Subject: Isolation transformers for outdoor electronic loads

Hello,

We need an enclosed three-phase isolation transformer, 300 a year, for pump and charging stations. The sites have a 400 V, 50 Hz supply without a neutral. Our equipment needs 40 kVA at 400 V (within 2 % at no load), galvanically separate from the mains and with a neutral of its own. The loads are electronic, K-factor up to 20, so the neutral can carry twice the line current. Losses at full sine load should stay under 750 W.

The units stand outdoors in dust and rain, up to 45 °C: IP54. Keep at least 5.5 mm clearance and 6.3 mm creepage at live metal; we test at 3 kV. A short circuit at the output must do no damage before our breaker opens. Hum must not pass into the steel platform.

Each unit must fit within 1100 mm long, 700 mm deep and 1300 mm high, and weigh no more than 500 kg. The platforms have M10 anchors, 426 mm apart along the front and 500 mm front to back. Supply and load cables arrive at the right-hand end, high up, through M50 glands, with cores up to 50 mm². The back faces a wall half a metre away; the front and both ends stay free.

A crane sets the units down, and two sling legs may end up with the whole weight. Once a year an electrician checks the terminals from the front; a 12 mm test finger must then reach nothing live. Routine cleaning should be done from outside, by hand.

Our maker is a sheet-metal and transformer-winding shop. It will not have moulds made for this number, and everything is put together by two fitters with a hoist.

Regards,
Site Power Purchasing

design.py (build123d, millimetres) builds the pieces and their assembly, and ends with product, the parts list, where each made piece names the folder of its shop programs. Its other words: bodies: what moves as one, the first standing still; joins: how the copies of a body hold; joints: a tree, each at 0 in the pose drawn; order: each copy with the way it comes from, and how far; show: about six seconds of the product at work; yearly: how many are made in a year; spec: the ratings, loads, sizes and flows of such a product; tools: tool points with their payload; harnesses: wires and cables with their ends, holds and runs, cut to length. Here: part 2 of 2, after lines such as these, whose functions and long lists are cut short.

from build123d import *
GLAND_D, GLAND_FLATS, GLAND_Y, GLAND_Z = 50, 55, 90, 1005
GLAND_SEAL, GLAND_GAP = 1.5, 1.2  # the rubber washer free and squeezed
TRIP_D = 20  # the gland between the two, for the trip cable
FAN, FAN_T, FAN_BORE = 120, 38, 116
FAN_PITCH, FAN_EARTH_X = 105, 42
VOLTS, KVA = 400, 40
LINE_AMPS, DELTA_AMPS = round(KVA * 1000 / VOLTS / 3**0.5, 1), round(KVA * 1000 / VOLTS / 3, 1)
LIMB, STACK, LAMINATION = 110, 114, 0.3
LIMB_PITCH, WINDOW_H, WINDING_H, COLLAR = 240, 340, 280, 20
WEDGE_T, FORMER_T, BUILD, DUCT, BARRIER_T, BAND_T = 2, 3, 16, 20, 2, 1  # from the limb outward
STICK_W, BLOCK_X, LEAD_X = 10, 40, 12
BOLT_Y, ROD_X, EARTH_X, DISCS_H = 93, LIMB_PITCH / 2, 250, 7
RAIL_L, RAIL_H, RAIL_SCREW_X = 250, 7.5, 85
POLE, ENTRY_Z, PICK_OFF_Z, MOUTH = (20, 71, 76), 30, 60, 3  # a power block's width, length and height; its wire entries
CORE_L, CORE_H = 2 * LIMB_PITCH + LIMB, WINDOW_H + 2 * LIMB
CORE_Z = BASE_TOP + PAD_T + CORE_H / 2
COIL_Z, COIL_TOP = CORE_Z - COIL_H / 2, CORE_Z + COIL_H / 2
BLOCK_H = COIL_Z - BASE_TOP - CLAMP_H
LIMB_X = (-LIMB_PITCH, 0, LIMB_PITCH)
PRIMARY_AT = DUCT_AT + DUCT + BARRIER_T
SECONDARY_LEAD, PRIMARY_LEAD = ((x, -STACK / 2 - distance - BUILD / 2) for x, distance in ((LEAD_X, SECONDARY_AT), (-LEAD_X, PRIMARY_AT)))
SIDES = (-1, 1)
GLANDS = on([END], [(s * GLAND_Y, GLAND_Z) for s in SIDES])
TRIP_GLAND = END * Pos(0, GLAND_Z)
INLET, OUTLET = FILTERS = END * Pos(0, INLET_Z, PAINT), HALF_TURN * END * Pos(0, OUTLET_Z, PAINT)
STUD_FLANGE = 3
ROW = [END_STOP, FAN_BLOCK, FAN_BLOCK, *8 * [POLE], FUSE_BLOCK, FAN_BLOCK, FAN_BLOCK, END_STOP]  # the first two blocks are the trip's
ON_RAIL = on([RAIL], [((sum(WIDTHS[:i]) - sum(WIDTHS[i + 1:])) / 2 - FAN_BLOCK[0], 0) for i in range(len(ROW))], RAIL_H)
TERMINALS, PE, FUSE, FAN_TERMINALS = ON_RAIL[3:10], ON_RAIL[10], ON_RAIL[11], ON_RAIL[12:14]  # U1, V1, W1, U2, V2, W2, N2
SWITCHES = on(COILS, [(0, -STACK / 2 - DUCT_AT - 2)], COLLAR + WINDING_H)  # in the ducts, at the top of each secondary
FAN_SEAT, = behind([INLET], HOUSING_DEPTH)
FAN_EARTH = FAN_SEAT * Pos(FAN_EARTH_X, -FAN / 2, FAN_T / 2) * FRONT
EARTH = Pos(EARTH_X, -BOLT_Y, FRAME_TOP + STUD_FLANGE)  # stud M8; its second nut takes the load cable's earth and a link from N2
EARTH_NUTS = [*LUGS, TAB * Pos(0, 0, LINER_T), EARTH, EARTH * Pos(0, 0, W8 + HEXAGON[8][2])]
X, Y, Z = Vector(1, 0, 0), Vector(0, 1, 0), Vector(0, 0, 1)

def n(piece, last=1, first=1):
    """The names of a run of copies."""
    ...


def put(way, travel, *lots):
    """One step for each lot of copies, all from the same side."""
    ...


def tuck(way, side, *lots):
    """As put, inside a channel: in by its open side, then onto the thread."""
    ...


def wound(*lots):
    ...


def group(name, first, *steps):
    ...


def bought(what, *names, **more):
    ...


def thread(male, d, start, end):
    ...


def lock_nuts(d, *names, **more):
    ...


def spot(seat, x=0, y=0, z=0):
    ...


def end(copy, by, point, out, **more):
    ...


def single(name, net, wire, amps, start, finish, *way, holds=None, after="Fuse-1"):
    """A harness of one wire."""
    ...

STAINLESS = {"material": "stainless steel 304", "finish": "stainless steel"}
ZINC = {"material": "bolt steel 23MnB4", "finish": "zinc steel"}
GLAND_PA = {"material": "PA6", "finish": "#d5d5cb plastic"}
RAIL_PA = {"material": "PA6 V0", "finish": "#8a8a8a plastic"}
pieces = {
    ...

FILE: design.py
    **lock_nuts(10, "Base nut", "Yoke nut", "Rod nut", **ZINC),
    **lock_nuts(12, "Eyebolt nut", "Floor nut", **ZINC),  # thread sealant under the floor
    **bought("ISO7089 M4", "Fan washer"),
    **bought("ISO7089 M6", "Panel washer", **STAINLESS),
    **bought("ISO7089 M8", "Mount washer"),
    **bought("ISO7089 M10", "Yoke washer"),
    **bought("insulating washer M10, 10.5 x 20 x 3", "Insulating washer", material="G10 laminate", finish="#9db58a plastic"),
    **bought("washer ISO 8738 16 x 24 x 3", "Roof spacer", **STAINLESS),
    **bought("toothed contact washer M4", "Fan earth washer", **STAINLESS),  # teeth are drawn plain
    **bought("toothed contact washer M8", "Earth washer", **STAINLESS),
    **bought("toothed contact washer M10", "Base washer", "Rod washer", **STAINLESS),  # on bare seats, they bond the lower frame
    **bought("4 disc springs DIN 2093 28 x 10.2 x 1.5 in series, 8.8 free", "Disc spring stack", material="spring steel",
             finish="zinc steel"),  # 2.4 kN a rod; drawn as one ring
    **bought("bonded sealing washer 13 x 30 x 2", "Roof washer", "Floor washer", **STAINLESS),
    **bought("bonded sealing washer 6.7 x 11 x 1", "Gutter washer", **STAINLESS),
    **bought("bonded sealing washer 9.3 x 13.3 x 1", "Wall washer", **STAINLESS),
    **bought("flat-head rivet nut M12", "Roof nut", **STAINLESS, set=True, threads=[thread(False, 12, -9, -22)]),  # waxed against galling
    **bought("closed-end flat-head rivet nut M6", "Panel nut", **STAINLESS, set=True, threads=[thread(False, 6, -5, -18)]),
    **bought("flush-head self-clinching stud M6 x 15", "Gutter stud", **STAINLESS, threads=[thread(True, 6, -3, -15)]),
    **bought("flanged earthing weld stud M8 x 15", "Earth stud", **STAINLESS, threads=[thread(True, 8, STUD_FLANGE, 18)]),
    **bought("flanged earthing weld stud M8 x 35", "Earth terminal", **STAINLESS, threads=[thread(True, 8, STUD_FLANGE, 38)]),
    **bought("weld pin 6 x 12", "Panel pin", **STAINLESS),
    **bought("sealed blind rivet 3.2", "Plate rivet", material="stainless steel 304", finish="black paint", set=True),
    **bought("eyebolt DIN 580 M12", "Eyebolt", **STAINLESS, threads=[thread(True, 12, 0, -20.5)]),  # slings within 30 degrees of plumb
    **bought("cable gland M50 x 1.5, IP68", "Cable gland", **GLAND_PA, threads=[thread(True, GLAND_D, 0, -14)]),
    **bought("flat sealing ring 50 x 60 x 1.5", "Gland seal", material="rubber EPDM", finish="#d5d5cb plastic"),  # grey rubber
    **bought("locknut M50 x 1.5", "Gland locknut", **GLAND_PA, threads=[thread(False, GLAND_D, 0, 8)]),
    **bought("cable gland M20 x 1.5, IP68, with captive seal", "Trip gland", **GLAND_PA, threads=[thread(True, TRIP_D, 0, -10)]),
    **bought("locknut M20 x 1.5", "Trip locknut", **GLAND_PA, threads=[thread(False, TRIP_D, 0, 6)]),
    **bought("captive bell anti-vibration mount 60 x 35 with flange, stud M12, 200 kg, fail-safe to 6 kN each way", "Mount",
             finish="zinc steel", grams=420, threads=[thread(True, 12, 0, -31)]),
    **bought("axial fan 120 x 38, 230 V 20 W, 160 m3/h", "Fan frame", material="aluminium A380", finish="black paint", grams=400,
             threads=[{**thread(False, 4, 0, 0), "from": [FAN_EARTH_X, -FAN / 2, FAN_T / 2], "to": [FAN_EARTH_X, 9 - FAN / 2, FAN_T / 2]}]),
    **bought("axial fan 120 x 38, 230 V 20 W, 160 m3/h", "Fan rotor", material="PBT-GF30 V0", finish="black plastic", grams=150),
    **bought("finger guard for a 120 fan", "Fan guard", **STAINLESS),
    **bought(f"slotted DIN rail 35 x 7.5, {RAIL_L} long", "Terminal rail", material="steel DC01", finish="zinc steel"),
    **bought("rail terminal block 50 mm2 (or 2 x 16), 150 A 1000 V, with pick-off clamp", "Terminal block", **RAIL_PA, grams=120),
    **bought("rail earth terminal block 50 mm2", "Earth block", material="PA6 V0", finish="#4cc44c plastic", grams=180),
    **bought("rail terminal block 4 mm2, one clamp to three, 32 A 500 V", "Fan terminal", "Trip terminal", **RAIL_PA, grams=18),
    **bought("screw-clamped rail end stop", "End stop", **RAIL_PA, grams=15),
    **bought("finger-safe rail fuse holder 6.3 x 32, 500 V", "Fuse holder", material="PA6 V0", finish="black plastic", grams=25),
    **bought("ceramic fuse 6.3 x 32, 1 A 500 V", "Fuse", finish="white", grams=3),
    **bought("bimetal thermal switch with leads, closes at 80 C, 250 V 2.5 A", "Thermal switch", finish="white plastic", grams=3),
    **bought("bimetal thermal switch with leads in a 3 kV sleeve, opens at 120 C, 250 V 2.5 A", "Trip switch", finish="white plastic", grams=3),
}

RAIL_COPIES = ["End stop-1", *n("Trip terminal", 2), *n("Terminal block", 7), "Earth block-1", "Fuse holder-1", *n("Fan terminal", 2), "End stop-2"]
LIMBS = ["Core limb-1", "Centre limb-1", "Core limb-2"]
joins = [
    *[[copy, "Shell-1", "weld"] for copy in ["Back wall-1", "Floor-1", "Rim-1", *n("Earth stud", 4)]],  # MIG seams, stud welds
    *[["Back wall-1", copy, "weld"] for copy in ("Floor-1", "Rim-1")],
    *[["Floor-1", copy, "weld"] for copy in n("Foot", 2)],  # all round, which shuts the lap
    *[[f"Foot-{i // 2 + 1}", copy, "weld"] for i, copy in enumerate(n("Stiffener", 4))],
    *[[f"Yoke clamp-{i // 2 + 1}", copy, "weld"] for i, copy in enumerate(n("Clamp gusset", 8))],
    *[["Yoke clamp-3", copy, "weld"] for copy in ("Terminal plate-1", "Earth terminal-1", "Earth stud-7")],
    *[["Access panel-1", copy, "weld"] for copy in ["Earth stud-5", *n("Panel pin", 2)]],
    ["Roof-1", "Earth stud-6", "weld"], ["Yoke clamp-4", "Earth stud-8", "weld"],
    *[[copy, "Rim-1", "stake"] for copy in n("Roof nut", 6)],
    *[[copy, "Shell-1", "stake"] for copy in n("Panel nut", 12) + n("Plate rivet", 3)],
    ["Roof gasket-1", "Roof-1", "glue"], ["Panel gasket-1", "Shell-1", "glue"],
    ["Fuse-1", "Fuse holder-1", "snap"], *[[copy, "Terminal rail-1", "snap"] for copy in RAIL_COPIES],
]
GUTTERS = {"Long gutter-1": n("Gutter stud", 3), "Long gutter-2": n("Gutter stud", 6, 4),
           "Short gutter-1": n("Gutter stud", 8, 7), "Short gutter-2": n("Gutter stud", 10, 9)}
joins += [[stud, copy, "press"] for copy, studs in GUTTERS.items() for stud in studs]  # clinched into the sheet
joins += [[copy, "Shell-1", "glue"] for copy in GUTTERS]  # a bed of sealant, which the studs hold shut
for i in (1, 2):
    joins += [[f"Filter housing-{i}", "Shell-1", "snap"], [f"Grille-{i}", f"Filter housing-{i}", "snap"],
              [f"Filter seal-{i}", f"Filter housing-{i}", "glue"]]
for i, limb in enumerate(LIMBS, 1):  # varnish: core and coils are wedged and clamped, then dipped and baked as one
    wedges, sticks = n("Coil wedge", 4 * i, 4 * i - 3), n("Duct stick", 8 * i, 8 * i - 7)
    joins += [[a, b, "glue"] for a, others in (
        (limb, n("Yoke", 2) + wedges),
        (f"Former-{i}", [*wedges, f"Secondary winding-{i}", *n("Secondary collar", 2 * i, 2 * i - 1)]),
        (f"Secondary winding-{i}", [*sticks, f"Thermal switch-{i}", f"Trip switch-{i}"]),
        (f"Barrier-{i}", [*sticks, f"Primary winding-{i}", *n("Primary collar", 2 * i, 2 * i - 1)]),
        (f"Primary winding-{i}", [f"Coil band-{i}"]),
        (f"Primary collar-{2 * i - 1}", n("Support block", 4 * i, 4 * i - 3)),
        (f"Primary collar-{2 * i}", n("Support block", 4 * i + 12, 4 * i + 9))) for b in others]
joins += [["Yoke-1", copy, "glue"] for copy in n("Core pad", 2)]


def clamp_yoke(i, *tab):
    """The steps that bolt two clamps to the lower (1) or upper (2) yoke."""
    first, last = 4 * i - 3, 4 * i
    return [*put(-Y, 250, [f"Clamp liner-{2 * i - 1}"], [f"@clamp {2 * i - 1}"]), *put(Y, 100, [f"Clamp liner-{2 * i}"], [f"@clamp {2 * i}"]),
            *put(Z, 60, *tab),
            *put(-Y, 280, *[n(piece, last, first) for piece in ("Bolt sleeve", "Yoke washer", "Yoke bolt")]),
            *put(Y, 80, n("Insulating washer", last, first), n("Yoke washer", last + 8, first + 8), n("Yoke nut", last, first))]


order = [
    *[group(f"foot {i}", [f"Foot-{i}"], *put(way, 80, n("Stiffener", 2 * i, 2 * i - 1))) for i, way in ((1, X), (2, -X))],
    group("floor", ["Floor-1"], *put(-Z, 50, ["@foot 1"], ["@foot 2"])),
    *[group(f"clamp {i}", [f"Yoke clamp-{i}"], *put((-1)**i * Y, 70, n("Clamp gusset", 2 * i, 2 * i - 1)), *more) for i, more in (
        (1, []), (2, []), (3, put(Z, 50, ["Earth stud-7", "Earth terminal-1"]) + put(-Y, 50, ["Terminal plate-1"])), (4, put(Z, 50, ["Earth stud-8"])))],
    {"put": ["Shell-1"]},
    {"put": n("Earth stud", 3), "path": [-50 * X, 600 * Y]},
    *put(Y, 600, ["Earth stud-4"]),
    *put(-Z, 50, ["@floor"]),  # until the walls stand on the feet
    *put(Z, 1100, ["Back wall-1"]),
    *put(Z, 50, ["Rim-1"], n("Roof spacer", 6), n("Roof nut", 6)),
    *[group(copy, [copy], *put(-Y, 40, studs)) for copy, studs in GUTTERS.items()],
    *put(-Y, 70, n("Wall washer", 12), n("Panel nut", 12), *[["@" + copy] for copy in GUTTERS]),
    *put(Y, 30, n("Gutter washer", 10), n("Gutter nut", 10)),
    *[group(f"primary {i}", [f"Barrier-{i}"], *wound(n("Primary collar", 2 * i, 2 * i - 1), [f"Primary winding-{i}"], [f"Coil band-{i}"]))
      for i in (1, 2, 3)],
    *[group(f"coil {i}", [f"Former-{i}"], *wound(n("Secondary collar", 2 * i, 2 * i - 1), [f"Secondary winding-{i}"]),
            *put(Z, 340, [*n("Duct stick", 8 * i, 8 * i - 7), f"Thermal switch-{i}", f"Trip switch-{i}"], [f"@primary {i}"])) for i in (1, 2, 3)],
    group("active part", ["Yoke-1"], *put(Z, 150, LIMBS), *clamp_yoke(1),
          *put(-Z, 60, n("Core pad", 2), n("Base channel", 2), n("Base washer", 4), n("Base bolt", 4)),
          *tuck(Z, -Y, n("Base washer", 6, 5), n("Base nut", 2)), *tuck(Z, Y, n("Base washer", 8, 7), n("Base nut", 4, 3)),
          *put(Z, 500, n("Support block", 12), ["@coil 1"], ["@coil 2"], ["@coil 3"], n("Coil wedge", 12), n("Support block", 24, 13)),
          *put(Z, 150, ["Yoke-2"]),  # laced in packet by packet
          *clamp_yoke(2, ["Earth tab-1"]), *put(Z, 540, n("Tie rod", 4), n("Eyebolt", 4)),
          *[step for side, last in ((-Y, 2), (Y, 4)) for step in
            tuck(Z, side, n("Rod washer", last, last - 1), n("Rod nut", last, last - 1))
            + tuck(-Z, side, n("Rod washer", last + 4, last + 3), n("Disc spring stack", last, last - 1),
                   n("Rod nut", last + 4, last + 3), n("Eyebolt nut", last, last - 1))],
          *put(Z, 45, n("Earth washer", 8, 7), n("Earth nut", 8, 7)),  # after the dip and bake, for which the contact faces are masked
          *put(-Z, 60, n("Mount", 4), n("Mount bolt", 8)),  # only now, on trestles: their rubber bears neither varnish nor oven
          *put(Z, 40, n("Mount washer", 8), n("Mount nut", 8)),
          *put(-Y, 100, ["Terminal rail-1"], n("Rail screw", 2), *[[copy] for copy in RAIL_COPIES], ["Fuse-1"])),
    *put(Z, 1100, ["@active part"]),  # the mounts' studs pass the floor and take their nuts from outside
    *tuck(-Z, X, n("Floor washer", 2), n("Floor nut", 2)), *tuck(-Z, -X, n("Floor washer", 4, 3), n("Floor nut", 4, 3)),
    group("inlet", ["Filter housing-1"], *put(-X, 50, ["Filter seal-1"], ["Fan frame-1", "Fan rotor-1"]),
          *put(X, 90, n("Fan washer", 4), n("Fan screw", 4)), *put(-X, 20, ["Fan guard-1"], n("Fan nut", 4)),
          *put(Z, 60, ["Fan earth washer-1"], ["Fan earth screw-1"])),
    group("outlet", ["Filter housing-2"], *put(X, 50, ["Filter seal-2"])),
    *put(-X, 45, ["Earth washer-3"], ["Earth nut-3"]),  # through the inlet's cutout
    *put(X, 100, ["@inlet"], ["Filter mat-1"], ["Grille-1"], ["Rating plate-1"], n("Plate rivet", 3), n("Gland seal", 2), n("Cable gland", 2), ["Trip gland-1"]),
    *put(-X, 100, ["@outlet"], ["Filter mat-2"], ["Grille-2"]),
    *put(-X, 30, n("Gland locknut", 2), ["Trip locknut-1"]),
    *[step for way, last, first in ((-X, 2, 1), (Y, 4, 4), (Z, 9, 9), (Z, 10, 10))
      for step in put(way, 45, n("Earth washer", last, first), n("Earth nut", last, first))],
    group("panel", ["Access panel-1"], *put(Y, 30, ["Earth stud-5", *n("Panel pin", 2)], ["Earth washer-5"], ["Earth nut-5"])),
    group("roof", ["Roof-1"], *put(-Z, 50, ["Earth stud-6"], ["Earth washer-6"], ["Earth nut-6"], ["Roof gasket-1"])),
    *put(-Y, 70, ["Panel gasket-1"], ["@panel"], n("Panel washer", 12), n("Panel screw", 12)),
    *put(Z, 70, ["@roof"], n("Roof washer", 6), n("Roof bolt", 6)),
]

# Each winding has a flexible lead brazed to its start (top) and its finish (bottom); they leave through the collars.
COIL_BUILD = PRIMARY_AT + BUILD + BAND_T
FACE_Y = -STACK / 2 - COIL_BUILD


def lead(winding, i, way):
    x, y = {"Primary": PRIMARY_LEAD, "Secondary": SECONDARY_LEAD}[winding]
    return end(f"{winding} winding-{i + 1}", "lead", Vector(LIMB_X[i] + x, y, CORE_Z) + way * WINDING_H / 2, way)


def entry(copy, way=-Z, z=ENTRY_Z, **more):
    """Ferrules in the lower or upper end of a block on the rail."""
    i = RAIL_COPIES.index(copy)
    return end(copy, "ferrule", spot(ON_RAIL[i], z=z) + way * (ROW[i][1] / 2 - MOUTH), way, row=Y, **more)


def taped(i, x, z, d):
    """An upright lead of diameter d, taped to the front of coil i."""
    return {"by": "tape", "on": f"Coil band-{i + 1}", "at": [LIMB_X[i] + x, FACE_Y - d / 2, z], "along": Z}


def earth_ring(i, out):
    """A ring lug on the flange of earth stud i."""
    seat = EARTH_NUTS[i - 1]
    return end(f"Earth stud-{i}", "ring M8", seat.position, out, row=seat.z_axis.direction)


def exit_way(i, way):
    """Out of a secondary's collar, then forward between the support blocks."""
    start = lead("Secondary", i, way)["at"]
    return [start + way * (COLLAR + 10) - 3 * Y, start + way * (COLLAR + BLOCK_H / 2) - 45 * Y]


PRIMARY_WIRE, SECONDARY_WIRE, FAN_WIRE, STRAP = "16 mm2 silicone black", "25 mm2 silicone", "0.75 mm2 silicone", "mm2 silicone green-yellow"
FAN_AMPS, SWITCH_RUN = 0.15, COIL_TOP + 32
LEAD_RUNS = {  # free lengths and ways: primary's start, secondary's start, delta link between its tapes, star lead
    "U": ([230, [-150, -150, 570]], [360, *exit_way(0, Z), [-130, -190, 555]], [295, [-120, -128, 410]], [410, *exit_way(0, -Z), [-90, -170, 226]]),
    "V": ([115], [150, *exit_way(1, Z)], [147], [195, *exit_way(1, -Z)]),
    "W": ([350, [100, -142, 565], [0, -142, 560]], [370, *exit_way(2, Z), [130, -185, 555]], [355, [90, -145, 410]], [365, *exit_way(2, -Z), [140, -170, 226]]),
}
STAR = {"by": "splice", "at": [35, FACE_Y - 14, COIL_Z + 50], "along": Z}  # a sleeved crimp, made once the coils stand on the core
harnesses = []
for i, (phase, (primary_run, secondary_run, link_run, star_run)) in enumerate(LEAD_RUNS.items()):
    following = (i + 1) % 3  # each primary's finish shares a clamp with the next one's start: the delta
    harnesses += [
        single(f"{phase}1 lead", f"{phase}1", PRIMARY_WIRE, DELTA_AMPS, lead("Primary", i, Z), entry(f"Terminal block-{i + 1}", z=ENTRY_Z - 4), *primary_run),
        single(f"{phase}2 lead", f"{phase}2", f"{SECONDARY_WIRE} brown", LINE_AMPS, lead("Secondary", i, Z), entry(f"Terminal block-{i + 4}"), *secondary_run),
        single(f"{phase}2 star lead", "N2", f"{SECONDARY_WIRE} blue", LINE_AMPS, lead("Secondary", i, -Z), STAR, *star_run),
        single(f"{phase}1 delta link", f"{'UVW'[following]}1", PRIMARY_WIRE, DELTA_AMPS, lead("Primary", i, -Z),
               entry(f"Terminal block-{following + 1}", z=ENTRY_Z + 4), 195, [LIMB_X[i] - LEAD_X, FACE_Y - 30, COIL_Z], "low", *link_run, "high", 146,
               holds={"low": taped(i, -LEAD_X, COIL_Z + 90, 7.6), "high": taped(1, spot(TERMINALS[following]).X + 32, COIL_TOP - 85, 7.6)}),
    ]
harnesses += [
    single("Neutral", "N2", "50 mm2 silicone blue", 2 * LINE_AMPS, STAR, entry("Terminal block-7"), 72, "low", 116, "high", 144,
           holds={"low": taped(1, 35, COIL_Z + 120, 11.6), "high": taped(1, 35, COIL_TOP - 85, 11.6)}),
    single("Frame earth", "PE", f"16 {STRAP}", 0, entry("Earth block-1"), end("Earth terminal-1", "ring M8", EARTH.position, -Y, row=Z), 285),
    single("Clamp earth", "PE", f"16 {STRAP}", 0, earth_ring(7, Y), earth_ring(8, -Y), 170),
    single("Body earth", "PE", f"16 {STRAP}", 0, end("Earth terminal-1", "ring M8", EARTH.position, X, row=Z), earth_ring(1, -Z), 230, after="Floor nut-4"),
    single("Roof earth", "PE", f"6 {STRAP}", 0, earth_ring(2, -Z), earth_ring(6, X), 750, after="Floor nut-4"),  # the roof can stand beside the box
    single("Panel earth", "PE", f"6 {STRAP}", 0, earth_ring(4, -Z), earth_ring(5, -Z), 280, after="Floor nut-4"),
    # The fan runs on the 231 V between W2 and N2 while any coil is hot. Its leads reach out through the cutout and are fitted there.
    single("Fan earth", "PE", f"1.5 {STRAP}", 0, earth_ring(3, Y), end("Fan earth screw-1", "ring M4", FAN_EARTH.position, Y, row=Z), 280, after="Floor nut-4"),
    single("Fuse feed", "W2", f"{FAN_WIRE} brown", FAN_AMPS, entry("Terminal block-6", z=PICK_OFF_Z), entry("Fuse holder-1"), 85),
    single("Fuse link", "L fused", f"{FAN_WIRE} brown", FAN_AMPS, entry("Fuse holder-1", Z), entry("Fan terminal-1", Z, ENTRY_Z + 7), 50),
    {"name": "Thermal switches", "after": "Fuse-1",
     "ends": {**{f"s{i}": end(f"Thermal switch-{i}", "lead", seat.position, Z, row=X, pitch=4) for i, seat in enumerate(SWITCHES, 1)},
              "fused": entry("Fan terminal-1", pitch=7), "switched": entry("Fan terminal-2", pitch=7)},
     "holds": {**{f"rod {i}": {"tie": f"Tie rod-{i}", "at": [s * ROD_X, -BOLT_Y - 8, SWITCH_RUN], "along": X} for i, s in enumerate(SIDES, 1)},
               **{name: {"at": [x, FACE_Y - 11, SWITCH_RUN], "along": X} for name, x in (("middle", 20), ("fork", 65))}},
     "runs": [*[{"via": via, "cover": "sleeve"} for via in (
         ["s1", 172, [-200, -124, SWITCH_RUN], "rod 1", 150, [-40, -126, SWITCH_RUN], "middle", 47, "fork"],
         ["s2", 85, "middle"], ["s3", 172, [200, -124, SWITCH_RUN], "rod 2", 70, "fork"])], ["fork", 48, "fused"], ["fork", 52, "switched"]],
     "wires": [[net, f"{block}.{i}", f"s{i}.{pin}", f"{FAN_WIRE} {colour}", FAN_AMPS] for i in (1, 2, 3)
               for net, block, pin, colour in (("L fused", "fused", 1, "brown"), ("L fan", "switched", 2, "black"))]},
    {"name": "Fan supply", "after": "Fuse-1",
     "ends": {"neutral": entry("Terminal block-7", z=PICK_OFF_Z), "switched": entry("Fan terminal-2", Z),
              "fan": end("Fan frame-1", "spade 2.8", spot(FAN_SEAT, -FAN / 2, -40, FAN_T / 2), -Y, row=X, pitch=8)},
     "holds": {"front": {**taped(2, -30, COIL_TOP - 70, 5), "along": X},
               "side": {"by": "tape", "on": "Coil band-3", "at": [CORE_L / 2 + COIL_BUILD + 2.5, -45, COIL_TOP - 130], "along": -Z}},
     "runs": [["neutral", 250, [110, -205, 530], "front"], ["switched", 315, [125, -195, 620], [150, -160, 510], "front"],
              {"via": ["front", 235, [345, -105, 495], "side", 360, [400, -160, 300], "fan"], "cover": "sleeve"}],
     "wires": [["L fan", "switched.1", "fan.1", f"{FAN_WIRE} black", FAN_AMPS], ["N2", "fan.2", "neutral.1", f"{FAN_WIRE} blue", FAN_AMPS]]},
]

product = {
    "name": "Enclosed three-phase isolation transformer, 40 kVA",
    "yearly": 300,
    "pieces": pieces,
    "bodies": {"frame": ["Shell-1"], "rotor": ["Fan rotor-1"]},
    "joins": joins,
    "joints": [{"name": "fan", "type": "hinge", "on": "frame", "moves": "rotor", "at": spot(FAN_SEAT, z=FAN_T - 6), "axis": -X}],
    "order": order,
    "harnesses": harnesses,
    "show": [{"move": {"fan": 2160}, "seconds": 6, "steady": True}],
    # Supply, load and trip cables, and the breakers that protect both windings, are the installer's.
    # The supply's breaker needs a 24 V undervoltage release, for the trip switches to hold in.
    # The leads from these switches to the trip terminals are still to be added to the harnesses.
    # Terminals and leads bear 4 kA; the impedance holds a fault through the coils to 1.75 kA.
    "spec": {"volts": VOLTS, "amps": LINE_AMPS, "hz": 50, "ka": 4, "watts_lost": 640, "cooling": "AN/AF", "ip": "IP54",
             "size": [976, 625, 1160], "grams": 440000,  # over glands and bolt heads
             "mates": [*[[f"Cable gland-{i + 1}", "gland M50", spot(seat, z=GLAND_GAP), X] for i, seat in enumerate(GLANDS)],
                       *[["Shell-1", "gland hole M50", seat.position, X] for seat in GLANDS],
                       ["Trip gland-1", "gland M20", TRIP_GLAND.position, X], ["Shell-1", "gland hole M20", TRIP_GLAND.position, X],
                       ["Terminal rail-1", "DIN rail"], ["Terminal block-1", "DIN foot"],
                       ["Earth terminal-1", "stud M8"], ["Foot-1", "holes 500"], ["Fuse-1", "fuse 6x32"]],
             "loads": [{"on": "Eyebolt-1", "newtons": 2300, "way": Z}],  # two of the four may bear the whole weight
             "flows": [{"of": "air", "bar": 0.0005, "in": spot(INLET, 10, 0, -15), "out": spot(OUTLET, 10, 0, -15)}],
             "swap": {"pull": Z, "grip": "Eyebolt-1", "release": "roof, cables, body earth, fan leads and floor nuts", "live": False, "tools": True}},
}
